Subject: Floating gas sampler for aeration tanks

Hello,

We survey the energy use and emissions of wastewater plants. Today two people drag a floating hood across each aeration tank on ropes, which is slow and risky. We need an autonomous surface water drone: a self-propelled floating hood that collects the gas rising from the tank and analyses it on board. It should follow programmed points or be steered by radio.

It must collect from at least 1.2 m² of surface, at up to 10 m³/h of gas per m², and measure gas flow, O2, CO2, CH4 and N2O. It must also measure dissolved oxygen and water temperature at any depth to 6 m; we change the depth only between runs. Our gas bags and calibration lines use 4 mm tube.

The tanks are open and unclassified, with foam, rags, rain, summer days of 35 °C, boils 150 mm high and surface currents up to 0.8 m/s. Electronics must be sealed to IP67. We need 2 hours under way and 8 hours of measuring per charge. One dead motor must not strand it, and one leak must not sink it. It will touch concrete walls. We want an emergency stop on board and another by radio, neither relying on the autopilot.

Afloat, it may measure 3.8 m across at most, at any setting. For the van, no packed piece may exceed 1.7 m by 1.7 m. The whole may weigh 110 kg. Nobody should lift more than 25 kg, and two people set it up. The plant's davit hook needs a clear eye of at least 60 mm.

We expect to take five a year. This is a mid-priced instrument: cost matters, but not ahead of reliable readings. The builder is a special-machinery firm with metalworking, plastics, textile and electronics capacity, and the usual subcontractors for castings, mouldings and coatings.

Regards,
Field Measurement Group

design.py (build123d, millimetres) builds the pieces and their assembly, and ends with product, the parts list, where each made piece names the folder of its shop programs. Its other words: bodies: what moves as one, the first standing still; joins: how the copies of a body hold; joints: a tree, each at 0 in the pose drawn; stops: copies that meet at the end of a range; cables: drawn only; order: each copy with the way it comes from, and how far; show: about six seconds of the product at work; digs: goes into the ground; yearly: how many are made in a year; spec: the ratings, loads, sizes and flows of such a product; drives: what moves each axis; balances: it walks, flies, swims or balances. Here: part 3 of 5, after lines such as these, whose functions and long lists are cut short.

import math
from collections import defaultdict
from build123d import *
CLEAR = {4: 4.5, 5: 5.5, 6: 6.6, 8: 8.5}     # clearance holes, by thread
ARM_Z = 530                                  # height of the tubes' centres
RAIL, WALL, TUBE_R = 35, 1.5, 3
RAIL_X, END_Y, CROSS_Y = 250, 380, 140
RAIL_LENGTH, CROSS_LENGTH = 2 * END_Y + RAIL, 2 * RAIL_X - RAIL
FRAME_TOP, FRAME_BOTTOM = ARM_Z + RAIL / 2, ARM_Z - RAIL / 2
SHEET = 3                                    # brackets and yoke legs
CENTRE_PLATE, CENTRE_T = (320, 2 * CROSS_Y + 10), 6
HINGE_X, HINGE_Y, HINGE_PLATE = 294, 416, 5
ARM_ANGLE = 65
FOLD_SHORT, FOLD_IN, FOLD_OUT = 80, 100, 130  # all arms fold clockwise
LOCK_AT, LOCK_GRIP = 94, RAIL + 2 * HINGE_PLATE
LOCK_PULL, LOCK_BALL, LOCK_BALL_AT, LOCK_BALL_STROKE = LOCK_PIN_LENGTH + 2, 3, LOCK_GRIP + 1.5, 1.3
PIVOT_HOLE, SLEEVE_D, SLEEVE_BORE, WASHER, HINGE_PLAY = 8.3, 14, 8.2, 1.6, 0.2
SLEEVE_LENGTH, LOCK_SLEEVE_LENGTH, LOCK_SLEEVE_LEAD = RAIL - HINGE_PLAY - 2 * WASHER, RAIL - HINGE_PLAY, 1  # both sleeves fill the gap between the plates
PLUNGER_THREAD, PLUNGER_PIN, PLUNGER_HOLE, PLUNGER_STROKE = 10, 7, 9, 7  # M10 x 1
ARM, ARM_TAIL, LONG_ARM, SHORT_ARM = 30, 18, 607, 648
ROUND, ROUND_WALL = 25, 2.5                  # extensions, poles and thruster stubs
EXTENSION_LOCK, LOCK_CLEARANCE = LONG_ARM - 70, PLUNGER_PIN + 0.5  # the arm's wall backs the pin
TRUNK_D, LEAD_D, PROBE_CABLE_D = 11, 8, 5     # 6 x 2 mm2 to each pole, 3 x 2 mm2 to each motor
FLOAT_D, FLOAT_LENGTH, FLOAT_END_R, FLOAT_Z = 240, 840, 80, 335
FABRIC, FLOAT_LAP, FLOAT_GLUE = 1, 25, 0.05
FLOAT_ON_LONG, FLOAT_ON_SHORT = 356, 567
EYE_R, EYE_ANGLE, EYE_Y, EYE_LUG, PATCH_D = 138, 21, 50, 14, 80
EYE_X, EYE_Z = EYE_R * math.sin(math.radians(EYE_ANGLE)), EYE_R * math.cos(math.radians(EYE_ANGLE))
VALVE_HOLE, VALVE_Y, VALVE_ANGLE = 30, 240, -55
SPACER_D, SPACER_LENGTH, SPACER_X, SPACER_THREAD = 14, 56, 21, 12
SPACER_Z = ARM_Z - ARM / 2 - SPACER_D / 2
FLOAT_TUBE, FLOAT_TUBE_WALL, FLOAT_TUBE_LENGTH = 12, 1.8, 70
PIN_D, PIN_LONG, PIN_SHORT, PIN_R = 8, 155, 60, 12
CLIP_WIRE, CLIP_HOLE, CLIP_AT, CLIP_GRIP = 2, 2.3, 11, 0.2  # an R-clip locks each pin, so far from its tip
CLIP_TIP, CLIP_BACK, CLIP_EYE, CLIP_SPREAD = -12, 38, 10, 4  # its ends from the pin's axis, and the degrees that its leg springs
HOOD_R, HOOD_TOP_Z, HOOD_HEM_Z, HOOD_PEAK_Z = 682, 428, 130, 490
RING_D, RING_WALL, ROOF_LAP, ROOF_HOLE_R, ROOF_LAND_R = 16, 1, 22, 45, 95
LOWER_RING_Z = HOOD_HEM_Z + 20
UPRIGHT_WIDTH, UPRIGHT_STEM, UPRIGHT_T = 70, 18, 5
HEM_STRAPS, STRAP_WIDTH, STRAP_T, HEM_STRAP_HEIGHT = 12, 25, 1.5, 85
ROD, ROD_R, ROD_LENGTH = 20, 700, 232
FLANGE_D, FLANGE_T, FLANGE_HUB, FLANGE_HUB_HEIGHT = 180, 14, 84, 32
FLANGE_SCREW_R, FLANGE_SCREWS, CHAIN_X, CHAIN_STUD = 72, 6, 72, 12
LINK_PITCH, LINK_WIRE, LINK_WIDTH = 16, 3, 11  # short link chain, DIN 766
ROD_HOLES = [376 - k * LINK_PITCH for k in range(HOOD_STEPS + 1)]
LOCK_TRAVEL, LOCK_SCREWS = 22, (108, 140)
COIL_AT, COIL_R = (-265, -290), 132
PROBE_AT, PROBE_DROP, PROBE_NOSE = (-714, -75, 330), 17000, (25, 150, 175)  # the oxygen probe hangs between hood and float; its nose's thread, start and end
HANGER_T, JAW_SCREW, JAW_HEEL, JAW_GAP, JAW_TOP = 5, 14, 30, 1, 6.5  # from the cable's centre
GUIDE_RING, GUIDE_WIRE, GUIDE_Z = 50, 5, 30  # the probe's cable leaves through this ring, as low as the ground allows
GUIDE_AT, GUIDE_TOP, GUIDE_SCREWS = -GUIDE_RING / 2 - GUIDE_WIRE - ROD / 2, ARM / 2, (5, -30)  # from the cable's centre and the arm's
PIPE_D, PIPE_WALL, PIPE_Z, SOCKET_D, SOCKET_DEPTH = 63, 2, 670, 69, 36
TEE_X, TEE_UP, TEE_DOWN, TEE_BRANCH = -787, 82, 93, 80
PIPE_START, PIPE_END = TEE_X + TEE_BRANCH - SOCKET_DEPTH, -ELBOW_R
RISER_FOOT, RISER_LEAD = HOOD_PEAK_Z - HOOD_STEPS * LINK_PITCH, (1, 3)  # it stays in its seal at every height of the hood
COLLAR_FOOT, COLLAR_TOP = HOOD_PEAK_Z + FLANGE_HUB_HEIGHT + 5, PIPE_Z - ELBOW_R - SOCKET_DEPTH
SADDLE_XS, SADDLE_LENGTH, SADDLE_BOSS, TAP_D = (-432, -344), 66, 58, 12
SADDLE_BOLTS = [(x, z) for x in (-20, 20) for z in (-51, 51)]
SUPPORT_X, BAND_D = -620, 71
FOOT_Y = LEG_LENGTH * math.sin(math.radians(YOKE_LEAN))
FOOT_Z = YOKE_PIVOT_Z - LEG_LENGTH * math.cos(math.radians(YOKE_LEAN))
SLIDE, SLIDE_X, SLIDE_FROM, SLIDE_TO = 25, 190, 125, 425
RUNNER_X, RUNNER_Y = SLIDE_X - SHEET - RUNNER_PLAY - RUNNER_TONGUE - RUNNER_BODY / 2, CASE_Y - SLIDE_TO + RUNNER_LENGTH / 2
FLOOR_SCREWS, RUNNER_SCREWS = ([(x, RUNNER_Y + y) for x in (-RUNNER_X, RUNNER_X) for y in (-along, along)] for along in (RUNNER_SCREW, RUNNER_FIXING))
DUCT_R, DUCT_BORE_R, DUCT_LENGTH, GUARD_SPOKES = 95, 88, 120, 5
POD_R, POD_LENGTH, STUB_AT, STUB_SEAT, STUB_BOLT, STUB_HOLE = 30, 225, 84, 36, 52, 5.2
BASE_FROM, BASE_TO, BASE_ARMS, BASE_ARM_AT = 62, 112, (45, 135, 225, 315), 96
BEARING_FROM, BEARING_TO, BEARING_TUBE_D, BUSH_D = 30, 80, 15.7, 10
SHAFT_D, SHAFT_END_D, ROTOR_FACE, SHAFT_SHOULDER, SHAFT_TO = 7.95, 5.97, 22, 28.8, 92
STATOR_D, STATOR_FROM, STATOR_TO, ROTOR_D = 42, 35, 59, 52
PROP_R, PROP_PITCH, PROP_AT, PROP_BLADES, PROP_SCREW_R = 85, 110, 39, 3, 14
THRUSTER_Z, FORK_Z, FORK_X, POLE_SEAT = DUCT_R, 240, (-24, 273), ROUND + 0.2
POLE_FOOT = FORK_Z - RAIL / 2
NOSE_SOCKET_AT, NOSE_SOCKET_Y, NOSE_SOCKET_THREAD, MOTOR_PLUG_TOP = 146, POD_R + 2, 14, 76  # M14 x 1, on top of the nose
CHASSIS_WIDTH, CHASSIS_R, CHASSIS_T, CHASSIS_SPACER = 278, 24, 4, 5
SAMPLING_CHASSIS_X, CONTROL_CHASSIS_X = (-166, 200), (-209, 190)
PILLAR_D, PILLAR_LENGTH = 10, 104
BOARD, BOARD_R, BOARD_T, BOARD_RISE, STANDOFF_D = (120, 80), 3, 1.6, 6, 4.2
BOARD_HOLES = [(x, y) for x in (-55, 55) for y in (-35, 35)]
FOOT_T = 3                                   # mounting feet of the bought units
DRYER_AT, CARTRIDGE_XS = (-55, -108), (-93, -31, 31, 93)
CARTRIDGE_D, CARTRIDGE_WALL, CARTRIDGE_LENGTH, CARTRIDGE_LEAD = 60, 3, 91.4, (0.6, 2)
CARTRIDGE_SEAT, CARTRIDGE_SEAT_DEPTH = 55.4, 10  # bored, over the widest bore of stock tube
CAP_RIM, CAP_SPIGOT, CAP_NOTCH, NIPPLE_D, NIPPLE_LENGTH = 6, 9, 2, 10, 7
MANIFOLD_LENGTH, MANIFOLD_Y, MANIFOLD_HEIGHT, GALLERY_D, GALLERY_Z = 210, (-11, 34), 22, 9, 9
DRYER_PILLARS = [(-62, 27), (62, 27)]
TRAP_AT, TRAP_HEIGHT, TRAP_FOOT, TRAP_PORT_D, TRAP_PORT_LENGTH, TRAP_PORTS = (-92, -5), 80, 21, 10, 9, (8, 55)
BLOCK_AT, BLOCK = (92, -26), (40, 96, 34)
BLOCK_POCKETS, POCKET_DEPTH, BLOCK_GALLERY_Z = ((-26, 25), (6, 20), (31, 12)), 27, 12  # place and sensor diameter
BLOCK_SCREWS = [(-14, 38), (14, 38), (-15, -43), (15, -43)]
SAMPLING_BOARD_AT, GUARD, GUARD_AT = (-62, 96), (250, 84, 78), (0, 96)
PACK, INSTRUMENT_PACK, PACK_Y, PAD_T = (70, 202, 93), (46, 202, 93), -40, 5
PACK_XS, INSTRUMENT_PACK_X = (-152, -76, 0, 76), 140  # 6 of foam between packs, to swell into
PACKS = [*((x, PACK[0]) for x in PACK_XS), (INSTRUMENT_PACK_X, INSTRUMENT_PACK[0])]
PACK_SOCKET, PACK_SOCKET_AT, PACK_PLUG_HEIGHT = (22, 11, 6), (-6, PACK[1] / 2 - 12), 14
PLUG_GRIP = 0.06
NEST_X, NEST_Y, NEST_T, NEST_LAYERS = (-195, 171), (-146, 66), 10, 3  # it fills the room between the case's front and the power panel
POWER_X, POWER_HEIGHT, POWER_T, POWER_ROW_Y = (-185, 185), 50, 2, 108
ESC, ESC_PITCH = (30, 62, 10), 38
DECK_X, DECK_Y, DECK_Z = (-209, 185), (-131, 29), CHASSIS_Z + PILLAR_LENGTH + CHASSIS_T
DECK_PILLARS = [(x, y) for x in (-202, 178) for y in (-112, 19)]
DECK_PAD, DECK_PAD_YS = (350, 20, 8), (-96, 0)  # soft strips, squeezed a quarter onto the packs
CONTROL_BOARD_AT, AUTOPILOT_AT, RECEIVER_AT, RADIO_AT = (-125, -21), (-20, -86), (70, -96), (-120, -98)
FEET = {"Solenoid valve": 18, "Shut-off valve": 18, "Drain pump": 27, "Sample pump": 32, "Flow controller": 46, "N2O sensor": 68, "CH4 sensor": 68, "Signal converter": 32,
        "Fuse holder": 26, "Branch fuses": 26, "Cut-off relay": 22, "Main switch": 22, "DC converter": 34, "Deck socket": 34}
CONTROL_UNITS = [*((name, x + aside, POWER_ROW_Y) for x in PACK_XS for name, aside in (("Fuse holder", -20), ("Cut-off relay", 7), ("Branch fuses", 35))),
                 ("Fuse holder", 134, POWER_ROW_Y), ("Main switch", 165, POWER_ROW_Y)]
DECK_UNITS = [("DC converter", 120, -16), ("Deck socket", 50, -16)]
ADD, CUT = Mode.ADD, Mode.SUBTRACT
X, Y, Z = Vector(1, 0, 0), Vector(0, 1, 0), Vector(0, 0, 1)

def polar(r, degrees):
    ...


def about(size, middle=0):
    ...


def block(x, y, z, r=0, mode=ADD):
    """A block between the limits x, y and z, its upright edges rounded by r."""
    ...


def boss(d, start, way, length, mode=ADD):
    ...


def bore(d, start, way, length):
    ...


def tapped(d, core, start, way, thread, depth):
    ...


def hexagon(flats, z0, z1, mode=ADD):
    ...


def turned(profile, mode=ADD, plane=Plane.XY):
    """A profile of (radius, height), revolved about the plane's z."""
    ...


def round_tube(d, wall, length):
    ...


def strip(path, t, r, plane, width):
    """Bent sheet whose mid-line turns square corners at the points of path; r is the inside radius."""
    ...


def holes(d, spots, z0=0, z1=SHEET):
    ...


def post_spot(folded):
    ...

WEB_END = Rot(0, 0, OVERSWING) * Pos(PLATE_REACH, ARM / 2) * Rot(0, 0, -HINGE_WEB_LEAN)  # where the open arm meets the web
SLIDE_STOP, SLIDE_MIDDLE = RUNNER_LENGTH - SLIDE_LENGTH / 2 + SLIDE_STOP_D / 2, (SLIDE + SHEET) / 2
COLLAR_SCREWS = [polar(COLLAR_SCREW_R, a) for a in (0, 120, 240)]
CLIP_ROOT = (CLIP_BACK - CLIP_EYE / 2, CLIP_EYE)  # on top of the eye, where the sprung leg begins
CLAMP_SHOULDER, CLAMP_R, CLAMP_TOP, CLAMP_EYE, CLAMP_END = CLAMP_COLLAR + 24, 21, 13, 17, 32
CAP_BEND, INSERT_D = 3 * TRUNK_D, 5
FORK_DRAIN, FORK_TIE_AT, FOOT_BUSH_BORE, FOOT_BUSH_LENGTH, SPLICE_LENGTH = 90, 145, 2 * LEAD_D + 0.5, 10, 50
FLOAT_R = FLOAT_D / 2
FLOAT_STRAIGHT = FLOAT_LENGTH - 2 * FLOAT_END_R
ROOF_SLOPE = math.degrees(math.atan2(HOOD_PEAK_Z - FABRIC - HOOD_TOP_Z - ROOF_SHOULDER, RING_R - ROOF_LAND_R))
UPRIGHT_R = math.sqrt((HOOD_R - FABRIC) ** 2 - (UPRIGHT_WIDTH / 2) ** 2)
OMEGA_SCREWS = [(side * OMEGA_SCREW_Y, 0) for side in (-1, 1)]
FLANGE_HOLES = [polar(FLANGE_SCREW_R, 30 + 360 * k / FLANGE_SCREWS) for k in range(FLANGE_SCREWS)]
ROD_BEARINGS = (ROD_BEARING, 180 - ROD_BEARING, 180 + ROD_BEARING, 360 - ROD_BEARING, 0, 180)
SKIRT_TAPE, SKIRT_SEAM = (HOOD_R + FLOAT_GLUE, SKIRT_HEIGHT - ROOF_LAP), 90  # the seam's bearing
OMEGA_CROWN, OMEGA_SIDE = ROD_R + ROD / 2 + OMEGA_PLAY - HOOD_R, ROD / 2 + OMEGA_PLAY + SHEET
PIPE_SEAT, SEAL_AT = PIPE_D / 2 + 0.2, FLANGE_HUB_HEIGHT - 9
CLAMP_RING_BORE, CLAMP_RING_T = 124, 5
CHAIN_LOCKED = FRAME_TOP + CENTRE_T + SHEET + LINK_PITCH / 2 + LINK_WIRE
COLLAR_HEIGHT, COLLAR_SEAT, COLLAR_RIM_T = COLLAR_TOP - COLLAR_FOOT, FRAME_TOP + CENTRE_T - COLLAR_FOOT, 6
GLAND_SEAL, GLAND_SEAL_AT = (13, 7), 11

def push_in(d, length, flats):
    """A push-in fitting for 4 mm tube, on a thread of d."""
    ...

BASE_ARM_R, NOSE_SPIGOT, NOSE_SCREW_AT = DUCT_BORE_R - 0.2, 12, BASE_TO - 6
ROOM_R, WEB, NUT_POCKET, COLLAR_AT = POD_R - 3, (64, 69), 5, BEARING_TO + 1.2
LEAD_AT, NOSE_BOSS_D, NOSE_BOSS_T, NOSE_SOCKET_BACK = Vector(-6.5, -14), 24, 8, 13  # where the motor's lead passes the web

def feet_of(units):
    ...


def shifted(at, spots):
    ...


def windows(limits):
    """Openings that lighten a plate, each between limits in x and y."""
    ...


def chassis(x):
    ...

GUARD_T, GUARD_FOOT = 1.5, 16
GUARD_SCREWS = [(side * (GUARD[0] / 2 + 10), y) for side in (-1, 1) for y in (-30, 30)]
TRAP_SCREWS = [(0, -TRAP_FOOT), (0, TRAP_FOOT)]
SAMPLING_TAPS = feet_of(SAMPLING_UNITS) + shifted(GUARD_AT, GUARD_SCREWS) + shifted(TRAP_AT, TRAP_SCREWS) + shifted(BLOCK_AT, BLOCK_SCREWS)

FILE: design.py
def make_sampling_chassis():
    with BuildPart() as p:
        chassis(SAMPLING_CHASSIS_X)
        windows([((-108, -16), (64, 128)), ((6, 46), (60, 128)), ((78, 120), (60, 128)), ((166, 220), (30, 160)), ((62, 116), (-128, -84)), ((-102, -8), (-104, -72)), ((-38, 6), (4, 48))])
        holes(4, SAMPLING_TAPS, 0, CHASSIS_T)
        holes(CLEAR[4], shifted(DRYER_AT, DRYER_PILLARS), 0, CHASSIS_T)
        holes(STANDOFF_D, shifted(SAMPLING_BOARD_AT, BOARD_HOLES), 0, CHASSIS_T)
    return p.part


def make_control_chassis():
    """It is opened under the three middle packs and under the power panel."""
    with BuildPart() as p:
        chassis(CONTROL_CHASSIS_X)
        holes(4, feet_of(CONTROL_UNITS), 0, CHASSIS_T)
        holes(CLEAR[4], DECK_PILLARS, 0, CHASSIS_T)
        windows((about(40, x), about(72, PACK_Y + y)) for x in PACK_XS[1:] for y in (-46, 46))
        windows((about(96, x), about(28, POWER_ROW_Y)) for x in (-112, 0, 112))
    return p.part


POWER_FRONT, POWER_BACK, POWER_WINDOW = NEST_Y[1], CHASSIS_WIDTH / 2, (12, 15)  # the window's width, and its reach from the corner


def make_power_panel():
    """An angle: fuses and relays stand on its foot, and its upright stops the packs. Two windows in the bend pass the chassis' screws."""
    t, (wide, reach) = POWER_T, POWER_WINDOW
    with BuildPart() as p:
        strip([(POWER_BACK, t / 2), (POWER_FRONT + t / 2, t / 2), (POWER_FRONT + t / 2, POWER_HEIGHT)], t, t, Plane.YZ, POWER_X[1] - POWER_X[0])
        holes(CLEAR[4], feet_of(CONTROL_UNITS), 0, t)
        for x in (-RUNNER_X, RUNNER_X):
            block(about(wide, x), (POWER_FRONT, POWER_FRONT + reach), (0, reach), mode=CUT)
    return p.part


def make_deck():
    with BuildPart() as p:
        block(DECK_X, DECK_Y, (0, CHASSIS_T), 8)
        holes(CLEAR[4], DECK_PILLARS, 0, CHASSIS_T)
        holes(4, feet_of(DECK_UNITS), 0, CHASSIS_T)
        holes(STANDOFF_D, shifted(CONTROL_BOARD_AT, BOARD_HOLES), 0, CHASSIS_T)
        windows([((-170, -80), (-62, -14)), ((-56, 26), (-40, -14)), ((112, 164), (-82, -62))])
    return p.part


def make_chassis_spacer():
    with BuildPart() as p:
        round_tube(16, (16 - 5.3) / 2, CHASSIS_SPACER)
    return p.part


def make_thumb_screw():
    with BuildPart() as p:
        turned([(0, -12), (2, -12), (2, 0), (4, 0), (4, 6), (8, 6), (8, 9.5, 0.5), (0, 9.5)])
    return p.part


PILLAR_THREAD = 14


def make_pillar():
    with BuildPart() as p:
        boss(PILLAR_D, (0, 0, 0), Z, PILLAR_LENGTH)
        tapped(4, 3.3, (0, 0, 0), Z, PILLAR_THREAD, PILLAR_THREAD + 3)
        tapped(4, 3.3, (0, 0, PILLAR_LENGTH), -Z, PILLAR_THREAD, PILLAR_THREAD + 3)
    return p.part


def make_io_board():
    with BuildPart() as p:
        block(about(BOARD[0]), about(BOARD[1]), (0, BOARD_T), BOARD_R)
        holes(3.2, BOARD_HOLES, 0, BOARD_T)
    return p.part


def make_board_guard():
    """A hat over the board and the converter, which keeps drips off them."""
    side, foot, top = GUARD[0] / 2 - GUARD_T / 2, GUARD_T / 2, GUARD[2] - GUARD_T / 2
    with BuildPart() as p:
        strip([(-GUARD[0] / 2 - GUARD_FOOT, foot), (-side, foot), (-side, top), (side, top), (side, foot), (GUARD[0] / 2 + GUARD_FOOT, foot)], GUARD_T, GUARD_T, Plane.XZ, GUARD[1])
        holes(CLEAR[4], GUARD_SCREWS, 0, GUARD_T)
    return p.part


GALLERY_THREAD, SEAT_MOUTH = 9, NIPPLE_D / 2 + 0.6


def make_dryer_manifold():
    """One gallery feeds the four cartridges side by side."""
    with BuildPart() as p:
        block(about(MANIFOLD_LENGTH), MANIFOLD_Y, (0, MANIFOLD_HEIGHT))
        bore(GALLERY_D, (-MANIFOLD_LENGTH / 2, 0, GALLERY_Z), X, MANIFOLD_LENGTH)
        for end in (-1, 1):
            bore(10, (end * MANIFOLD_LENGTH / 2, 0, GALLERY_Z), -end * X, GALLERY_THREAD)
        holes(NIPPLE_D, [(x, 0) for x in CARTRIDGE_XS], MANIFOLD_HEIGHT - NIPPLE_LENGTH - 0.5, MANIFOLD_HEIGHT)
        for x in CARTRIDGE_XS:
            turned([(0, 0), (SEAT_MOUTH, 0), (0, -SEAT_MOUTH)], CUT, Plane((x, 0, MANIFOLD_HEIGHT)))
        holes(4, [(x, 0) for x in CARTRIDGE_XS], GALLERY_Z, MANIFOLD_HEIGHT)
        holes(CLEAR[4], DRYER_PILLARS, 0, MANIFOLD_HEIGHT)
    return p.part


CARTRIDGE_BORE = CARTRIDGE_D - 2 * CARTRIDGE_WALL


def make_cartridge_tube():
    r, seat, depth, (side, run), top = CARTRIDGE_BORE / 2, CARTRIDGE_SEAT / 2, CARTRIDGE_SEAT_DEPTH, CARTRIDGE_LEAD, CARTRIDGE_LENGTH
    end = [(r, depth + 1), (seat, depth), (seat, run), (seat + side, 0), (CARTRIDGE_D / 2, 0)]
    with BuildPart() as p:
        turned([*end, *((radius, top - z) for radius, z in end[::-1])])
    return p.part


CAP_SPIGOT_R, CAP_NOTCH_X = CARTRIDGE_SEAT / 2 - 0.15, CARTRIDGE_SEAT / 2 + 0.1
CAP_GROOVE, NIPPLE_GROOVE = (CARTRIDGE_SEAT / 2 - 1.7, 2.8, CAP_RIM + 4.5), (NIPPLE_D / 2 - 1.2, 2, -3.5)  # radius, width, height of the middle
CAP_PROFILE = [(2, -NIPPLE_LENGTH), (NIPPLE_D / 2 - 0.6, -NIPPLE_LENGTH), (NIPPLE_D / 2 - 0.1, 0.5 - NIPPLE_LENGTH), (NIPPLE_D / 2 - 0.1, 0), (CARTRIDGE_D / 2, 0), (CARTRIDGE_D / 2, CAP_RIM),
               (CAP_SPIGOT_R, CAP_RIM), (CAP_SPIGOT_R, CAP_RIM + CAP_SPIGOT - 1), (CAP_SPIGOT_R - 1, CAP_RIM + CAP_SPIGOT), (2, CAP_RIM + CAP_SPIGOT)]


def make_cartridge_cap():
    """A coin in either notch of its rim prises it off the tube."""
    with BuildPart() as p:
        turned(CAP_PROFILE)
        for r, width, z in (CAP_GROOVE, NIPPLE_GROOVE):
            turned([(r, z - width / 2), (r + 3, z - width / 2), (r + 3, z + width / 2), (r, z + width / 2)], CUT)
        for side in (-1, 1):
            block(about(10, side * (CAP_NOTCH_X + 5)), about(CARTRIDGE_D), (CAP_RIM - CAP_NOTCH, CAP_RIM), mode=CUT)
    return p.part


def make_desiccant():
    with BuildPart() as p:
        boss(CARTRIDGE_BORE - 0.4, (0, 0, 0), Z, CARTRIDGE_LENGTH - 2 * CAP_SPIGOT)
    return p.part


def make_manifold_fitting():
    return push_in(10, 7, 13)


def make_block_fitting():
    return push_in(5, 4, 9)


def make_manifold_plug():
    with BuildPart() as p:
        boss(10, (0, 0, 0), -Z, 7)
        hexagon(13, 0, 4)
    return p.part


def make_trap_pipe():
    with BuildPart() as p:
        round_tube(ROUND, ROUND_WALL, TRAP_HEIGHT)
        for z, way in zip(TRAP_PORTS, (X, -X)):
            bore(TRAP_PORT_D + 0.1, (0, 0, z), way, ROUND)
    return p.part


def make_trap_foot():
    with BuildPart() as p:
        block(about(ROUND + 8), about(2 * TRAP_FOOT + 14), (0, SHEET), 8)
        holes(CLEAR[4], TRAP_SCREWS)
    return p.part


def make_trap_cap():
    with BuildPart() as p:
        round_tube(ROUND, (ROUND - TRAP_PORT_D - 0.2) / 2, SHEET)
    return p.part


def make_trap_port():
    with BuildPart() as p:
        round_tube(TRAP_PORT_D, (TRAP_PORT_D - 5) / 2, TRAP_PORT_LENGTH)
    return p.part


POCKET_PLAY, POCKET_GROOVE, BLOCK_THREAD = 0.2, (1.6, 3, BLOCK[2] - 6), 6  # the groove's depth, width and height


def make_sensor_block():
    """The dry gas passes the CO2, O2 and humidity sensors in turn."""
    width, length, height = BLOCK
    with BuildPart() as p:
        block(about(width), about(length), (0, height))
        for y, d in BLOCK_POCKETS:
            bore(d + POCKET_PLAY, (0, y, height), -Z, POCKET_DEPTH)
            bore(d + 2 * POCKET_GROOVE[0], (0, y, POCKET_GROOVE[2] - POCKET_GROOVE[1] / 2), Z, POCKET_GROOVE[1])
        bore(4.2, (0, -length / 2, BLOCK_GALLERY_Z), Y, length)
        for end in (-1, 1):
            bore(5, (0, end * length / 2, BLOCK_GALLERY_Z), -end * Y, BLOCK_THREAD)
        holes(CLEAR[4], BLOCK_SCREWS, 0, height)
    return p.part


SENSOR_HEIGHTS, SENSOR_DIP = (96, 34, 48), 17


def gas_sensor(k):
    """Its shoulder rests on the block, at z = 0."""
    d, top = BLOCK_POCKETS[k][1], SENSOR_HEIGHTS[k] - SENSOR_DIP
    with BuildPart() as p:
        turned([(0, -SENSOR_DIP), (d / 2, -SENSOR_DIP, 1), (d / 2, 0), (d / 2 + 1.5, 0), (d / 2 + 1.5, 3), (d / 2, 3), (d / 2, top - 10), (5, top - 10), (5, top), (0, top)])
    return p.part


def make_co2_probe():
    return gas_sensor(0)


def make_o2_sensor():
    return gas_sensor(1)


def make_humidity_sensor():
    return gas_sensor(2)


# Where tubes and leads leave the top of each bought unit
PORTS = {"Solenoid valve": {"normally open": (-9, -7, 26), "common": (9, -7, 26), "normally closed": (9, 7, 26), "lead": (0, 0, 50)},
         "Shut-off valve": {"in": (-9, -7, 26), "out": (9, -7, 26), "lead": (0, 0, 50)},
         "Drain pump": {"in": (-10, -12, 72), "out": (-10, 12, 72), "lead": (25, 0, 30)},
         "Sample pump": {"in": (0, -20, 42), "out": (0, -8, 42), "lead": (0, 18, 30)},
         "Flow controller": {"in": (0, -34, 34), "out": (0, 34, 34), "lead": (0, 0, 78)},
         "N2O sensor": {"in": (0, -50, 42), "out": (0, 50, 42), "lead": (0, 0, 37)},
         "Signal converter": {"bus": (-14, -14, 28), "sensors": (0, -14, 28), "probes": (14, -14, 28), "supply": (28, -14, 28)},
         "Fuse holder": {"in": (0, -14, 24), "out": (0, 14, 24)},
         "Branch fuses": {"in": (0, -16, 24), 1: (-5, 14, 24), 2: (5, 14, 24)},
         "Cut-off relay": {"in": (8, -8, 44), "out": (-8, -8, 44), "coil": (0, 8, 44)},
         "Main switch": {"in": (-13, -12, 30), "out": (13, -12, 30)},
         "DC converter": {"in": (0, -20, 20), "out": (0, 20, 20)},
         "Deck socket": {"left": (-13, 0, 12), "right": (13, 0, 12)},
         "Speed controller": {port: (x, ESC[1] / 2 - 9, ESC[2] + 3) for port, x in (("plus", -11), ("minus", -4), ("signal", 3), ("motor", 11))}}
PORTS["CH4 sensor"] = PORTS["N2O sensor"]


def unit_foot(name, width):
    """A bought unit's foot, with its two screw holes, and the stubs of its ports."""
    block(about(width), about(2 * FEET[name] + 10), (0, FOOT_T), 3)
    holes(CLEAR[4], [(0, -FEET[name]), (0, FEET[name])], 0, FOOT_T)
    for x, y, z in PORTS[name].values():
        boss(6, (x, y, z), -Z, 9)


def valve(name):
    with BuildPart() as p:
        unit_foot(name, 26)
        block(about(26), about(22), (FOOT_T, 19), 2)
        block((-11, 4), (-3, 10), (19, 46), 3)
    return p.part


def make_solenoid_valve():
    return valve("Solenoid valve")


def make_shut_off_valve():
    return valve("Shut-off valve")


def make_drain_pump():
    with BuildPart() as p:
        unit_foot("Drain pump", 40)
        boss(28, (0, 0, FOOT_T), Z, 42)
        block((10, 29), about(10), (18, 26), 1)
        boss(41, (0, 0, 45), Z, 20)
    return p.part


def make_sample_pump():
    with BuildPart() as p:
        unit_foot("Sample pump", 26)
        block(about(24), (-26, -2), (FOOT_T, 35), 3)
        boss(24, (0, -2, 14), Y, 28)
    return p.part


def make_flow_controller():
    with BuildPart() as p:
        unit_foot("Flow controller", 26)
        block(about(26), about(80), (FOOT_T, 27), 2)
        block(about(26), about(54), (27, 72), 4)
    return p.part


def infrared_bench(name):
    with BuildPart() as p:
        unit_foot(name, 30)
        boss(16, (0, -55, 22), Y, 110)
        for y in (-50, 50):
            block(about(28), about(24, y), (FOOT_T, 35), 2)
        block(about(28), about(76), (30, 31.6))
    return p.part


def make_n2o_sensor():
    return infrared_bench("N2O sensor")


def make_ch4_sensor():
    return infrared_bench("CH4 sensor")


def make_signal_converter():
    with BuildPart() as p:
        unit_foot("Signal converter", 72)
        block(about(72), about(52), (FOOT_T, 24), 3)
    return p.part


def make_fuse_holder():
    with BuildPart() as p:
        unit_foot("Fuse holder", 18)
        block(about(18), about(42), (FOOT_T, 18), 3)
        block(about(12), about(18), (18, 24), 2)
    return p.part


def make_branch_fuses():
    """Two blade fuses on one feed."""
    with BuildPart() as p:
        unit_foot("Branch fuses", 20)
        block(about(20), about(42), (FOOT_T, 18), 3)
        for x in (-4, 4):
            block(about(5, x), about(19, -1), (18, 28), 1)
    return p.part


def make_cut_off_relay():
    with BuildPart() as p:
        unit_foot("Cut-off relay", 20)
        block(about(32), about(32), (FOOT_T, 38), 3)
    return p.part


def make_main_switch():
    with BuildPart() as p:
        unit_foot("Main switch", 34)
        block(about(36), about(34), (FOOT_T, 24), 3)
        boss(22, (0, 3, 24), Z, 16)
        block(about(6), about(26, 3), (40, 52), 2)
    return p.part


def make_dc_converter():
    with BuildPart() as p:
        unit_foot("DC converter", 44)
        block(about(44), about(56), (FOOT_T, 16), 2)
        for x in (-18, -12, 12, 18):
            block(about(2, x), about(56), (16, 22))
    return p.part


DECK_CONNECTOR = (16, 54, 14)


def make_deck_socket():
    wide, long, high = DECK_CONNECTOR
    with BuildPart() as p:
        unit_foot("Deck socket", 34)
        block(about(wide), about(long), (FOOT_T, high), 2)
        block(about(wide - 4), about(long - 4), (high - 8, high), 1, CUT)
    return p.part


def make_deck_plug():
    """Every lead that leaves the deck passes through it."""
    wide, long, _ = DECK_CONNECTOR
    with BuildPart() as p:
        block(about(wide - 4 + PLUG_GRIP), about(long - 4 + PLUG_GRIP), (-7, 0), 1)
        block(about(wide), about(long), (0, 10), 2)
    return p.part


def make_speed_controller():
    """Its metal back, at z = 0, lies on the cooling plate."""
    wide, high, thick = ESC
    with BuildPart() as p:
        block(about(wide), about(high), (0, thick), 4)
        for spot in PORTS["Speed controller"].values():
            boss(6, spot, -Z, 9)
    return p.part


def make_autopilot():
    with BuildPart() as p:
        block(about(50), about(82), (0, 16), 8)
        chamfer(p.edges().group_by(Axis.Z)[-1], 2)
    return p.part


def make_satellite_receiver():
    with BuildPart() as p:
        turned([(0, 0), (30.5, 0), (30.5, 16, 8), (0, 17)])
    return p.part


def make_radio():
    """Its helical antenna stands upright, with the deck as its ground plane."""
    with BuildPart() as p:
        block(about(28), about(50), (0, 12), 3)
        turned([(0, 0), (4, 0), (4, 44, 3), (0, 44)], plane=Plane((0, 19, 0)))
    return p.part


def pack(size):
    """Its XT90 socket and its balance socket stand on top, behind the deck, where a charger's leads reach them."""
    (x, y), (wide, long, high) = PACK_SOCKET_AT, PACK_SOCKET
    with BuildPart() as p:
        block(about(size[0]), about(size[1]), (0, size[2]), 5)
        block(about(wide, x), about(long, y), (size[2], size[2] + high), 2)
        block(about(wide - 3, x), about(long - 3, y), (size[2], size[2] + high), 1, CUT)
        block(about(6, 15), about(15, y), (size[2], size[2] + high), 1)
    return p.part


def make_pack_plug():
    wide, long, high = PACK_SOCKET
    with BuildPart() as p:
        block(about(wide - 3 + PLUG_GRIP), about(long - 3 + PLUG_GRIP), (0.5 - high, 0), 1)
        block(about(wide), about(long), (0, PACK_PLUG_HEIGHT), 2)
    return p.part


def make_drive_battery():
    return pack(PACK)


def make_instrument_battery():
    return pack(INSTRUMENT_PACK)


def make_battery_pad():
    with BuildPart() as p:
        block(NEST_X, NEST_Y, (0, PAD_T), 8)
        holes(14, FLOOR_SCREWS, 0, PAD_T)
    return p.part


def make_battery_nest():
    """One layer of the foam round the packs."""
    with BuildPart() as p:
        block(NEST_X, NEST_Y, (0, NEST_T), 8)
        for x, width in PACKS:
            block(about(width, x), about(PACK[1], PACK_Y), (0, NEST_T), 5, CUT)
    return p.part


def make_deck_pad():
    with BuildPart() as p:
        block(about(DECK_PAD[0]), about(DECK_PAD[1]), (0, DECK_PAD[2]), 3)
    return p.part


# ---------------------------------------------------------------- standard parts
def make_plunger_body():
    with BuildPart() as p:
        boss(PLUNGER_THREAD, (0, 0, 0), -Z, SHEET)
        hexagon(12, 0, 5)
        boss(10, (0, 0, 5), Z, 6)
        bore(PLUNGER_PIN + 0.1, (0, 0, -SHEET), Z, 14)
    return p.part


def make_plunger_pin():
    tip = -SHEET - PLUNGER_STROKE
    with BuildPart() as p:
        turned([(0, tip), (PLUNGER_PIN / 2 - 0.6, tip), (PLUNGER_PIN / 2, tip + 0.6), (PLUNGER_PIN / 2, 11), (6, 11), (6, 14), (10.5, 17), (10.5, 23, 3), (0, 24)])
    return p.part


HEADS = {"ISO4762": {3: (5.5, 3), 4: (7, 4), 5: (8.5, 5), 6: (10, 6), 8: (13, 8)}, "ISO7380": {4: (7.6, 2.2), 5: (9.5, 2.75), 6: (10.5, 3.3)}, "ISO4017": {6: (10, 4), 8: (13, 5.3)}}
WASHERS = {4: (4.3, 9, 0.8), 5: (5.3, 10, 1), 8: (8.4, 16, WASHER)}
KEYS, NUTS = {3: 2.5, 4: 3, 5: 4, 6: 5, 8: 6}, {5: (8, 4.7, 6.2), 6: (10, 5.2, 7), 8: (13, 6.8, 9.2)}


def make_standard(name):
    """A catalogue part, from its name."""
    kind, size = name.split(",")[0].split()
    d, *rest = (float(n) for n in size.lstrip("M").split("x"))
    with BuildPart() as p:
        if kind in HEADS:
            across, high = HEADS[kind][d]
            boss(d, (0, 0, 0), -Z, rest[0])
            if kind == "ISO4017":
                hexagon(across, 0, high)
            else:
                turned([(0, 0), (across / 2, 0), (across / 2, high, 0.3 if kind == "ISO4762" else 0.8 * high), (0, high)])
                hexagon(KEYS[d] - (kind == "ISO7380"), high / 2, high, CUT)
        elif kind == "TAPPING":
            turned([(0, -rest[0]), (0.1 * d, -rest[0]), (d / 2, 0.8 * d - rest[0]), (d / 2, 0), (0.94 * d, 0), (0.94 * d, 0.83 * d, 0.4 * d), (0, 0.83 * d)])
        elif kind == "ISO4026":
            boss(d, (0, 0, 0), -Z, rest[0])
            hexagon(d / 2, -1.5, 0, CUT)
        elif kind == "ISO7040":
            flats, body, high = NUTS[d]
            hexagon(flats, 0, body)
            boss(flats - 1, (0, 0, 0), Z, high)
            bore(d, (0, 0, 0), Z, high)
        elif kind in ("NYLON", "ISO7089"):
            hole, outside, thick = WASHERS[d]
            round_tube(outside, (outside - hole) / 2, thick)
        elif kind == "ORING":
            Torus((d + rest[0]) / 2, rest[0] / 2)
        elif kind == "INSERT":
            boss(INSERT_D, (0, 0, 0), -Z, rest[0])
            bore(d, (0, 0, 0), -Z, rest[0])
        elif kind == "STANDOFF":
            round_tube(STANDOFF_D, 0.6, rest[0])
    return p.part


# ---------------------------------------------------------------- where the copies stand, and how they go together
places, bodies = defaultdict(list), defaultdict(list, frame=[])
joins, joints, stops, drives, cables = [], [], [], [], []


def numbers(vector):
    return [round(v, 4) + 0.0 for v in vector]

def facing(start, way, x=None):
    return Location(Plane(Vector(start), x_dir=x, z_dir=way))


class Bench:
    """One group of the order of assembly. Places and ways are given in its own frame."""

    def __init__(self, name, frame=Location(), body="frame"):
        self.name, self.frame, self.body, self.steps = name, frame, body, []

    def point(self, at):
        return (self.frame * Pos(at)).position

    def way(self, way):
        return self.point(way) - self.point((0, 0, 0))

    def copy(self, piece, place, body=None):
        places[piece].append(self.frame * place)
        name = f"{piece}-{len(places[piece])}"
        bodies[body or self.body].append(name)
        return name

    def step(self, names, way, travel, **words):
        how = words or {"from": numbers(self.way(way)), "travel": travel}
        self.steps.append({"put": names, **(how if self.steps else {})})
        return names

    def put(self, piece, place, way=Z, travel=60, body=None, to=(), by=None, **words):
        """One copy; it is joined to the copies in to."""
        name, = self.step([self.copy(piece, place, body)], way, travel, **words)
        joins.extend([name, other, by] for other in ([to] if isinstance(to, str) else to))
        return name

    def screw(self, piece, spots, way=Z, travel=50, body=None):
        """Several copies in one step, their z along way."""
        return self.step([self.copy(piece, facing(spot, way), body) for spot in spots], way, travel)

    def take(self, other, way=Z, travel=200):
        self.steps.append({"group": other.name, "steps": other.steps})
        self.steps.append({"put": ["@" + other.name], **({"from": numbers(self.way(way)), "travel": travel} if len(self.steps) > 1 else {})})

    def joint(self, name, kind, on, at, axis, span=None, **words):
        joints.append({"name": name, "type": kind, "on": on, "moves": name, "at": numbers(self.point(at)), "axis": numbers(self.way(axis)), **({"range": span} if span else {}), **words})

    def plunger(self, name, at, way, on):
        """An index plunger; returns the setting that draws its pin."""
        place = facing(at, way)
        self.step([self.copy("Plunger body", place, on), self.copy("Plunger pin", place, name)], way, 25)
        self.joint(name, "slide", on, at, way, [0, PLUNGER_STROKE])
        return {name: PLUNGER_STROKE}

    def on(self, *points, body=None):
        return [(body or self.body, self.point(p)) for p in points]


def cable(d, finish, corners, radius=None):
    """A cable or hose along corners of (body, point), each rounded to the radius or as far as there is room."""
    points = [p for _, p in corners]
    ways = [(b - a).normalized() for a, b in zip(points, points[1:])]
    turn = [0, *(math.tan(math.radians(a.get_angle(b)) / 2) for a, b in zip(ways, ways[1:])), 0]
    room = [(b - a).length / max(s + t, 0.01) for a, b, s, t in zip(points, points[1:], turn, turn[1:])]
    through = [(corners[0][0], points[0], ways[0])]
    for k in range(1, len(points) - 1):
        back = min(radius or 3.3 * d, room[k - 1], room[k]) * turn[k]
        for point, way in ((points[k] - ways[k - 1] * back, ways[k - 1]), (points[k] + ways[k] * back, ways[k])):
            if (point - through[-1][1]).length > 0.5:
                through.append((corners[k][0], point, way))
    if (points[-1] - through[-1][1]).length < 0.5:
        through.pop()
    through.append((corners[-1][0], points[-1], ways[-1]))
    cables.append({"d": d, "finish": finish, "through": [[body, numbers(p), numbers(way)] for body, p, way in through]})


def arch(start, end, top, *between):
    """Up from one port, across at the height top, and down into another."""
    return [start, *(Vector(p[0], p[1], top) for p in (tuple(start), *between, tuple(end))), end]


def at_height(spots, z):
    return [Vector(*tuple(spot)[:2], z) for spot in spots]


# Pivot, bearing, fold, and the side (in the arm's frame) on which the pole stands
ARMS = {1: ((HINGE_X, HINGE_Y), ARM_ANGLE, FOLD_OUT, -1), 2: ((-HINGE_X, HINGE_Y), 180 - ARM_ANGLE, FOLD_IN, 1),
        3: ((-HINGE_X, -HINGE_Y), 180 + ARM_ANGLE, FOLD_OUT, -1), 4: ((HINGE_X, -HINGE_Y), 360 - ARM_ANGLE, FOLD_IN, 1),
        5: ((HINGE_X, 0), 0, FOLD_SHORT, 0), 6: ((-HINGE_X, 0), 180, FOLD_SHORT, 0)}
ARM_FRAMES = {k: Pos(*pivot, ARM_Z) * Rot(0, 0, angle) for k, (pivot, angle, _, _) in ARMS.items()}
CABLE_SIDE, TIE_AT, INNER_TIE_AT, PROBE_TIES = {1: 1, 2: 1, 3: -1, 4: -1}, 400, {1: 230, 3: 135, 4: 165}, (160, 250)
POLE_TIE_Z = 65                              # above the arm, on pole 1
SLIDES = [(case, side, Rot(0, 0, turn) * Pos(side * SLIDE_X, -(SLIDE_FROM + SLIDE_TO) / 2, FRAME_TOP + SLIDE / 2) * Rot(0, 0, side * 90))
          for case, turn in (("sampling case", 0), ("control case", 180)) for side in (-1, 1)]
named = {}


def weld_frame(shop):
    """TIG welded in a jig."""
    rails = [shop.put("Long rail", Pos(-RAIL_X, 0, ARM_Z) * Rot(0, 0, 90))]
    cross = {y: shop.put("Cross rail", Pos(0, y, ARM_Z), X, 60, to=rails, by="weld") for y in (-END_Y, -CROSS_Y, CROSS_Y, END_Y)}
    rails.append(shop.put("Long rail", Pos(RAIL_X, 0, ARM_Z) * Rot(0, 0, 90), X, to=cross.values(), by="weld"))
    for k, ((x, y), angle, fold, side) in ARMS.items():
        piece, turn = {FOLD_OUT: "Corner plate", FOLD_IN: "Inward plate", FOLD_SHORT: "Middle plate"}[fold], Rot(0, 0, 180 * (angle >= 180))
        under = [rails[x > 0], *([cross[math.copysign(END_Y, y)]] if side else [])]
        lower = shop.put(piece, Pos(x, y, FRAME_BOTTOM - HINGE_PLATE) * turn, -Z, to=under, by="weld")
        web = shop.put("Hinge web", ARM_FRAMES[k] * WEB_END * Rot(-90, 0, 0), to=lower, by="weld")
        named["plates", k] = [shop.put(piece, Pos(x, y, FRAME_TOP) * turn, to=[*under, web], by="weld"), lower]
        named["stops", k] = [web, shop.put("Stop post", Pos(x, y, FRAME_BOTTOM - HINGE_PLATE) * Pos(post_spot(angle - fold)), to=named["plates", k], by="weld")]
    for side in (-1, 1):
        for y in (-FOOT_Y, FOOT_Y):
            shop.put("Yoke lug", facing((side * (RAIL_X + RAIL / 2), y, FOOT_Z), side * X, side * Y), side * X, to=rails[side > 0], by="weld")
    named["centre plate"] = shop.put("Centre plate", Pos(0, 0, FRAME_TOP), to=[cross[-CROSS_Y], cross[CROSS_Y]], by="weld")
    for case, side, place in SLIDES:
        slide = shop.put("Case slide", place * Rot(-90, 0, 0), to=[cross[math.copysign(y, place.position.Y)] for y in (CROSS_Y, END_Y)], by="weld")
        shop.put("Slide stop", place * Pos(side * SLIDE_STOP, SLIDE_MIDDLE, -SLIDE / 2), to=slide, by="weld")


def trim_frame(shop):
    for side in (-1, 1):
        for end in (-1, 1):
            shop.put("Rail plug", facing((side * RAIL_X, end * RAIL_LENGTH / 2, ARM_Z), end * Y, X), end * Y, 15, to=f"Long rail-{1 + (side > 0)}", by="press")
    named["collar"] = shop.put("Pipe collar", Pos(0, 0, COLLAR_FOOT))
    shop.screw("ISO4762 M4x12, thread lock", at_height(COLLAR_SCREWS, COLLAR_FOOT + COLLAR_SEAT + COLLAR_RIM_T))


def float_frame(k):
    return ARM_FRAMES[k] * Pos(FLOAT_ON_LONG if ARMS[k][3] else FLOAT_ON_SHORT, 0, FLOAT_Z - ARM_Z)


def fit_arm(shop, k):
    side, name = ARMS[k][3], f"arm {k}"
    arm = Bench(name, ARM_FRAMES[k], name)
    tube = named["tube", k] = arm.put("Long arm" if side else "Short arm", Location())
    arm.put("Hinge sleeve", Pos(0, 0, -SLEEVE_LENGTH / 2), to=tube, by="weld")
    arm.put("Lock sleeve", Pos(LOCK_AT, 0, -LOCK_SLEEVE_LENGTH / 2), to=tube, by="weld")
    bearing = ROD_BEARINGS[k - 1]
    hanging = ARM_FRAMES[k].inverse() * facing(polar(ROD_R, bearing) + Z * (ARM_Z - ARM / 2), polar(1, bearing + 90), -Z)
    rod = arm.put("Hood rod", hanging, -Z, to=tube, by="weld")
    middle = FLOAT_ON_LONG if side else FLOAT_ON_SHORT
    spacers = [Vector(middle + x, 0, SPACER_Z - ARM_Z) for x in (-SPACER_X, SPACER_X)]
    for spot in spacers:
        arm.put("Cheek spacer", facing(spot - Y * SPACER_LENGTH / 2, Y), -Z, to=tube, by="weld")
    if side:
        arm.put("Plunger boss", facing((EXTENSION_LOCK, side * ARM / 2, 0), side * Y, X), side * Y, to=tube, by="weld")
    else:
        if k == 6:
            arm.put("Pipe support", ARM_FRAMES[k].inverse() * facing((SUPPORT_X, 0, PIPE_Z), X, Y), to=tube, by="weld")
            clamp = ARM_FRAMES[k].inverse() * facing((*PROBE_AT[:2], ARM_Z), X, -Y)
            hanger = arm.put("Probe hanger", clamp * Pos(0, 0, -PROBE_CABLE_D / 2 - HANGER_T), Y, to=tube, by="weld")
            named["cable clamp"] = [arm.put("Cable jaw", clamp, -X, 20), hanger]
            arm.put("Jaw knob", clamp * Pos(JAW_SCREW, 0, JAW_TOP), -X, 30)
        arm.put("Arm plug", facing((SHORT_ARM, 0, 0), X, Y), X, 30, to=tube, by="press")
    arm.put("Rod tip", hanging * facing(X * ROD_LENGTH, X, Y), -Z, 20, to=rod, by="glue")
    bracket = Bench(f"float bracket {k}", float_frame(k), name)
    cheeks = [bracket.put("Float cheek", Pos(0, y, 0) * Rot(90, 0, 0), Y) for y in (-SPACER_LENGTH / 2, SPACER_LENGTH / 2 + SHEET)]
    for x in (-EYE_X, EYE_X):
        bracket.put("Float tube", facing((x, -FLOAT_TUBE_LENGTH / 2, EYE_Z), Y), Y, 80, to=cheeks, by="weld")
    arm.take(bracket, -Z, 60)
    for hand in (-1, 1):
        arm.screw("ISO4017 M6x12, thread lock", [spot + Y * hand * (SPACER_LENGTH / 2 + SHEET) for spot in spacers], hand * Y)
    shop.take(arm, arm.way(X), 130)
    pivot = Vector(*ARMS[k][0], ARM_Z)
    for z in (-RAIL / 2, RAIL / 2 - WASHER):
        shop.put("NYLON M8", Pos(pivot + Z * z), arm.way(X).rotate(Axis.Z, -30), 130)
    shop.screw("Pivot bolt", at_height([pivot], FRAME_TOP + HINGE_PLATE), Z, 80)
    shop.screw("ISO7089 M8", at_height([pivot], FRAME_BOTTOM - HINGE_PLATE), -Z, 30)
    shop.screw("ISO7040 M8", at_height([pivot], FRAME_BOTTOM - HINGE_PLATE - WASHER), -Z, 30)
    way = -Z if k == 6 else Z                # the collection pipe lies over arm 6, so its pin goes in from below
    seat = arm.point(X * LOCK_AT + way * (RAIL / 2 + HINGE_PLATE))
    shop.put("Lock pin", facing(seat, way, arm.way(X)), way, LOCK_PULL, f"arm lock {k}")
    ball = shop.put("Lock ball", facing(seat, way, arm.way(X)), arm.way(X), 8, f"lock ball {k}")  # it comes in the pin, and moves out once that is home
    shop.joint(f"lock ball {k}", "slide", f"arm lock {k}", seat - way * LOCK_BALL_AT, arm.way(-X), [0, LOCK_BALL_STROKE])
    named["lock", k] = seat, way, [ball, named["plates", k][way.Z > 0]]


HOOD_DROP, FLOAT_DROP, PIN_PULL, CLIP_PULL = HOOD_HEM_Z - STRAP_T, 80, PIN_LONG, 45
PIN_STANDS = 12                              # the pin's bend bears on the eyelet


def fit_hood(shop):
    hood = Bench("hood", body="hood")
    radial = lambda bearing, r: facing(polar(r, bearing) + Z * ROD_HOLES[0], polar(1, bearing), polar(1, bearing + 90))
    lower = hood.put("Hood ring", Pos(0, 0, LOWER_RING_Z) * Rot(0, 0, 30))
    uprights = [hood.put("Hood upright", radial(bearing, UPRIGHT_R - UPRIGHT_T), polar(1, bearing), to=lower, by="weld") for bearing in ROD_BEARINGS]
    hood.put("Hood ring", Pos(0, 0, HOOD_TOP_Z) * Rot(0, 0, 30), to=uprights, by="weld")
    skirt = hood.put("Hood skirt", Pos(0, 0, HOOD_HEM_Z), Z, 330)
    hood.put("Skirt tape", Pos(0, 0, HOOD_HEM_Z + SKIRT_TAPE[1] / 2) * Rot(0, 0, SKIRT_SEAM), polar(1, SKIRT_SEAM), to=skirt, by="glue")
    for k in range(HEM_STRAPS):
        hood.put("Hem strap", Pos(0, 0, HOOD_HEM_Z) * Rot(0, 0, 360 * (k + 0.5) / HEM_STRAPS), to=skirt, by="glue", in_place="wound")
    hood.put("Skirt band", Pos(0, 0, HOOD_HEM_Z) * Rot(0, 0, SKIRT_SEAM), to=skirt, by="glue", in_place="wound")
    roof = hood.put("Hood roof", Pos(0, 0, HOOD_TOP_Z), to=skirt, by="glue")
    hood.put("Roof band", Pos(0, 0, HOOD_TOP_Z), to=roof, by="glue")
    for bearing in ROD_BEARINGS:
        hood.put("Omega support", radial(bearing, HOOD_R), polar(1, bearing))
        hood.screw("ISO7380 M5x10, thread lock", [(radial(bearing, HOOD_R + SHEET) * Pos(spot)).position for spot in OMEGA_SCREWS], polar(1, bearing))
    named["flange"] = hood.put("Hood flange", Pos(0, 0, HOOD_PEAK_Z), to=roof, by="glue")
    hood.put("Flange ring", Pos(0, 0, HOOD_PEAK_Z - FABRIC - CLAMP_RING_T), -Z, 400)
    hood.screw("ISO4762 M5x20, thread lock", at_height(FLANGE_HOLES, HOOD_PEAK_Z + FLANGE_T))
    hood.put("ORING 63x3", Pos(0, 0, HOOD_PEAK_Z + SEAL_AT), to=named["flange"], by="press")  # it lies in its groove
    for x in (-CHAIN_X, CHAIN_X):
        hood.put("Hood chain", Pos(x, 0, HOOD_PEAK_Z + FLANGE_T))
        top = CHAIN_LOCKED + 2.5 * LINK_PITCH + LINK_WIRE
        cable(LINK_WIRE, "stainless steel", hood.on(*arch(Vector(x, 0, top), Vector(x, 30, FRAME_TOP + CENTRE_T), top + 15)), 15)
    coil_r, coil_bearing = math.hypot(*COIL_AT), math.degrees(math.atan2(COIL_AT[1], COIL_AT[0]))
    named["coil"] = Rot(0, 0, coil_bearing) * Pos(coil_r, 0, HOOD_PEAK_Z - (coil_r - ROOF_LAND_R) * math.tan(math.radians(ROOF_SLOPE))) * Rot(0, ROOF_SLOPE, 0)
    hood.put("Cable coil", named["coil"], to=roof, by="rests")
    for turn in (0, 180):
        hood.put("Coil strap", named["coil"] * Rot(0, 0, turn), to=roof, by="glue")
    shop.take(hood, -Z, 350)
    free = {}
    for k, bearing in enumerate(ROD_BEARINGS, 1):
        aside = polar(1, bearing - 90)
        free |= shop.plunger(f"hood pin {k}", polar(ROD_R, bearing) + aside * OMEGA_SIDE + Z * ROD_HOLES[0], aside, "hood")
    for k, side in enumerate((-1, 1), 1):
        lock = shop.put("Chain lock", Pos(side * CHAIN_X, 0, FRAME_TOP + CENTRE_T) * Rot(0, 0, 90 - 90 * side), side * X, 30, f"chain lock {k}")
        knobs = shop.screw("Lock knob", [(side * x, 0, FRAME_TOP + CENTRE_T + SHEET) for x in LOCK_SCREWS])
        shop.joint(f"chain lock {k}", "slide", "frame", (side * CHAIN_X, 0, FRAME_TOP + CENTRE_T), side * X, [0, LOCK_TRAVEL], holds_by=[knobs[0], lock])
        free[f"chain lock {k}"] = LOCK_TRAVEL
    named["hood free"] = free
    shop.joint("hood", "slide", "arm 5", (ROD_R, 0, ROD_HOLES[0]), Z, [-HOOD_DROP, 5], comes_out=True, after=free, holds_by=[bodies["hood pin 5"][0], "Hood rod-5"])


def fit_float(shop, k):
    name = f"float {k}"
    tube = Bench(name, float_frame(k), name)
    skin = tube.put("Float skin", Location())
    lean = lambda angle, y: Rot(0, angle, 0) * Pos(0, y, FLOAT_R)
    tube.put("Inner tape", facing((0, 0, 0), Y, -Z), Y, FLOAT_STRAIGHT + 10, to=skin, by="glue")
    tube.put("Outer tape", facing((0, 0, 0), Y, -Z), -Z, to=skin, by="glue")
    tube.put("Float valve", lean(VALVE_ANGLE, VALVE_Y), Z.rotate(Axis.Y, VALVE_ANGLE), to=skin, by="glue")
    for end in (-1, 1):
        nose = facing((0, end * FLOAT_STRAIGHT / 2, 0), end * Y, X)
        cap = tube.put("Float end", nose, end * Y, to=skin, by="glue")
        tube.put("End patch", nose, end * Y, to=cap, by="glue")
    for angle in (-EYE_ANGLE, EYE_ANGLE):
        for y in (-EYE_Y, EYE_Y):
            eyelet = tube.put("Float eyelet", lean(angle, y), Z.rotate(Axis.Y, angle), to=skin, by="glue")
    shop.take(tube, -Z, 200)
    pins, free = Bench("", float_frame(k)), {}
    pins.steps = shop.steps
    for letter, side in (("a", -1), ("b", 1)):
        pin, start = f"float pin {k}{letter}", Vector(side * EYE_X, side * (PIN_LONG - EYE_Y - EYE_LUG - PIN_STANDS), EYE_Z)
        held = pins.put("Float pin", Pos(start) * (Rot(0, 0, 180) if side > 0 else Rot(0, 180, 0)), -side * Y, PIN_PULL + 20, pin)
        clip, leg, hole = f"pin clip {k}{letter}", f"clip leg {k}{letter}", start - side * Y * CLIP_AT
        place = Pos(hole) * Rot(0, 0, 90 - 90 * side)
        _, sprung = pins.step([pins.copy("Pin clip", place, clip), pins.copy("Clip leg", place, leg)], side * X, CLIP_PULL)
        pins.joint(leg, "hinge", clip, hole + side * X * CLIP_ROOT[0] + Z * CLIP_ROOT[1], side * Y, [0, CLIP_SPREAD], flexes=sprung)
        pins.joint(clip, "slide", pin, hole, side * X, [0, CLIP_PULL], comes_out=True, after={leg: CLIP_SPREAD}, holds_by=[sprung, held])
        unclipped = {leg: CLIP_SPREAD, clip: CLIP_PULL}
        pins.joint(pin, "slide", f"arm {k}", (side * EYE_X, 0, EYE_Z), -side * Y, [0, PIN_PULL], comes_out=True, after=unclipped)
        free |= {**unclipped, pin: PIN_PULL}
    named["float free", k] = free
    pins.joint(name, "slide", f"arm {k}", (0, 0, EYE_Z), Z, [-FLOAT_DROP, 0], comes_out=True, after=free, holds_by=[held, eyelet])


def fit_guide(shop):
    """It is unscrewed for transport."""
    seat = Vector(PROBE_AT[0] - PROBE_CABLE_D / 2, PROBE_AT[1] - GUIDE_AT, ARM_Z)
    guide = Bench("cable guide", body="arm 6")
    leg = guide.put("Cable guide", facing(seat + X * ROD / 2 + Z * GUIDE_TOP, X, -Z))
    guide.put("Guide ring", Pos(*PROBE_AT[:2], GUIDE_Z), -Y, to=leg, by="weld")
    shop.take(guide, -Z, 560)
    for z in GUIDE_SCREWS:
        shop.put("ISO4762 M5x8, thread lock", facing(seat + X * WALL + Z * z, X), body="arm 6", path=[numbers(X * 35), numbers(Z * 150)])


def fit_pipe(shop):
    pipe = Bench("collection pipe", Pos(0, 0, PIPE_Z))
    tube = pipe.put("Collection pipe", Pos(PIPE_START, 0, 0) * Rot(0, 90, 0))
    for x in SADDLE_XS:
        pipe.put("Saddle branch", Pos(x, 0, 0), -Y, to=tube, by="clamp")
        pipe.put("Saddle back", Pos(x, 0, 0) * Rot(180, 0, 0), Y, to=tube, by="clamp")
        pipe.screw("ISO4762 M6x35", [(x + dx, -13, z) for dx, z in SADDLE_BOLTS], -Y)
        pipe.screw("ISO7040 M6", [(x + dx, 13, z) for dx, z in SADDLE_BOLTS], Y)
    mouth = facing((SADDLE_XS[0], -SADDLE_BOSS, 0), -Y)
    _, seal = pipe.step([pipe.copy("Probe gland", mouth), pipe.copy("Gland seal", mouth * Pos(0, 0, GLAND_SEAL_AT))], -Y, 50)
    pipe.put("Air speed probe", facing((SADDLE_XS[0], 0, 0), -Y, X), -Y, 120, to=seal, by="press")  # the gland's cap nut squeezes the seal
    pipe.screw("Sample tap", [(SADDLE_XS[1], -SADDLE_BOSS, 0)], -Y)
    pipe.put("Pipe band", facing((SUPPORT_X - 4.5, 0, 0), X), -X, 150, to=tube, by="press")
    pipe.put("Pipe tee", Pos(TEE_X, 0, 0), -X, to=tube, by="glue")
    elbow = pipe.put("Pipe elbow", Location(), X, to=tube, by="glue")
    riser = pipe.put("Riser", Pos(0, 0, RISER_FOOT - PIPE_Z), -Z, to=elbow, by="glue")
    shop.take(pipe, Z, 240)
    joins.append([riser, named["collar"], "glue"])


def build_thruster(n, frame, body, hand):
    name = f"propeller {n}"
    unit = Bench(f"thruster {n}", frame, body)
    base = unit.put("Stator base", Location())
    unit.put("ISO7040 M5", facing((0, STUB_BOLT, BASE_FROM + NUT_POCKET), -Z, X), -Z, to=base, by="glue")
    for z, way in ((BEARING_FROM, -Z), (BEARING_TO, Z)):
        unit.put("Shaft bearing", facing((0, 0, z), way), way, to=base, by="press")
    stator = unit.put("Motor stator", Location(), -Z, to=base, by="glue")
    spinning = Bench(f"rotor {n}", frame, name)
    rotor = spinning.put("Motor rotor", Location())
    spinning.put("Motor shaft", Location(), to=rotor, by="glue")  # retaining compound; the torque goes from the rotor straight to the hub
    spinning.screw("ISO7089 M4", [Z * ROTOR_FACE], -Z)
    spinning.screw("ISO4762 M4x12, thread lock", [Z * (ROTOR_FACE - WASHERS[4][2])], -Z)
    unit.take(spinning, -Z, 100)
    unit.put("Shaft collar", Pos(0, 0, COLLAR_AT), body=name)
    unit.screw("ISO4026 M4x4, thread lock", [(0, SHAFT_D / 2 + 4, COLLAR_AT + 4)], Y, 80, name)
    unit.put("Right propeller" if hand > 0 else "Left propeller", Location(), -Z, 80, name)
    unit.screw("ISO4762 M4x12, thread lock", [(x, 0, ROTOR_FACE - 7) for x in (-PROP_SCREW_R, PROP_SCREW_R)], -Z, 40, name)
    unit.put("Duct", Location(), -Z, 150)
    for angle in BASE_ARMS:
        unit.screw("TAPPING 3.5x16", [polar(DUCT_R - 2.5, angle) + Z * BASE_ARM_AT], polar(1, angle), 30)
    nose = Bench(f"nose {n}", frame, body)
    nose.put("Nose cone", Location())
    nose.screw("Motor socket", [(0, NOSE_SOCKET_Y, NOSE_SOCKET_AT)], Y)
    nose.put("Socket nut", facing((0, NOSE_SOCKET_Y - NOSE_BOSS_T, NOSE_SOCKET_AT), -Y), path=[numbers(nose.way(-Y * 22)), numbers(nose.way(-Z * 70))])
    unit.take(nose, Z, 80)                   # the motor's lead is potted into the socket before the nose is closed
    cable(5, "black rubber", unit.on(LEAD_AT + Z * (STATOR_TO + 3), LEAD_AT + Z * BASE_TO, (0, LEAD_AT.Y, NOSE_SOCKET_AT), (0, NOSE_SOCKET_Y - NOSE_SOCKET_BACK, NOSE_SOCKET_AT)), 15.2)
    for side in (-1, 1):
        unit.screw("TAPPING 3.5x13", [(side * POD_R, 0, NOSE_SCREW_AT)], side * X, 20)
    unit.joint(name, "hinge", body, (0, 0, PROP_AT), hand * Z)
    drives.append({"joint": name, "by": [stator, rotor], "rated": 1.0, "peak": 1.6, "speed": 1200 * 6})
    return unit


SPLICE_Z, POLE_UP = POLE_FOOT + FOOT_BUSH_LENGTH, ARM_Z - CLAMP_R - FORK_Z - RAIL / 2
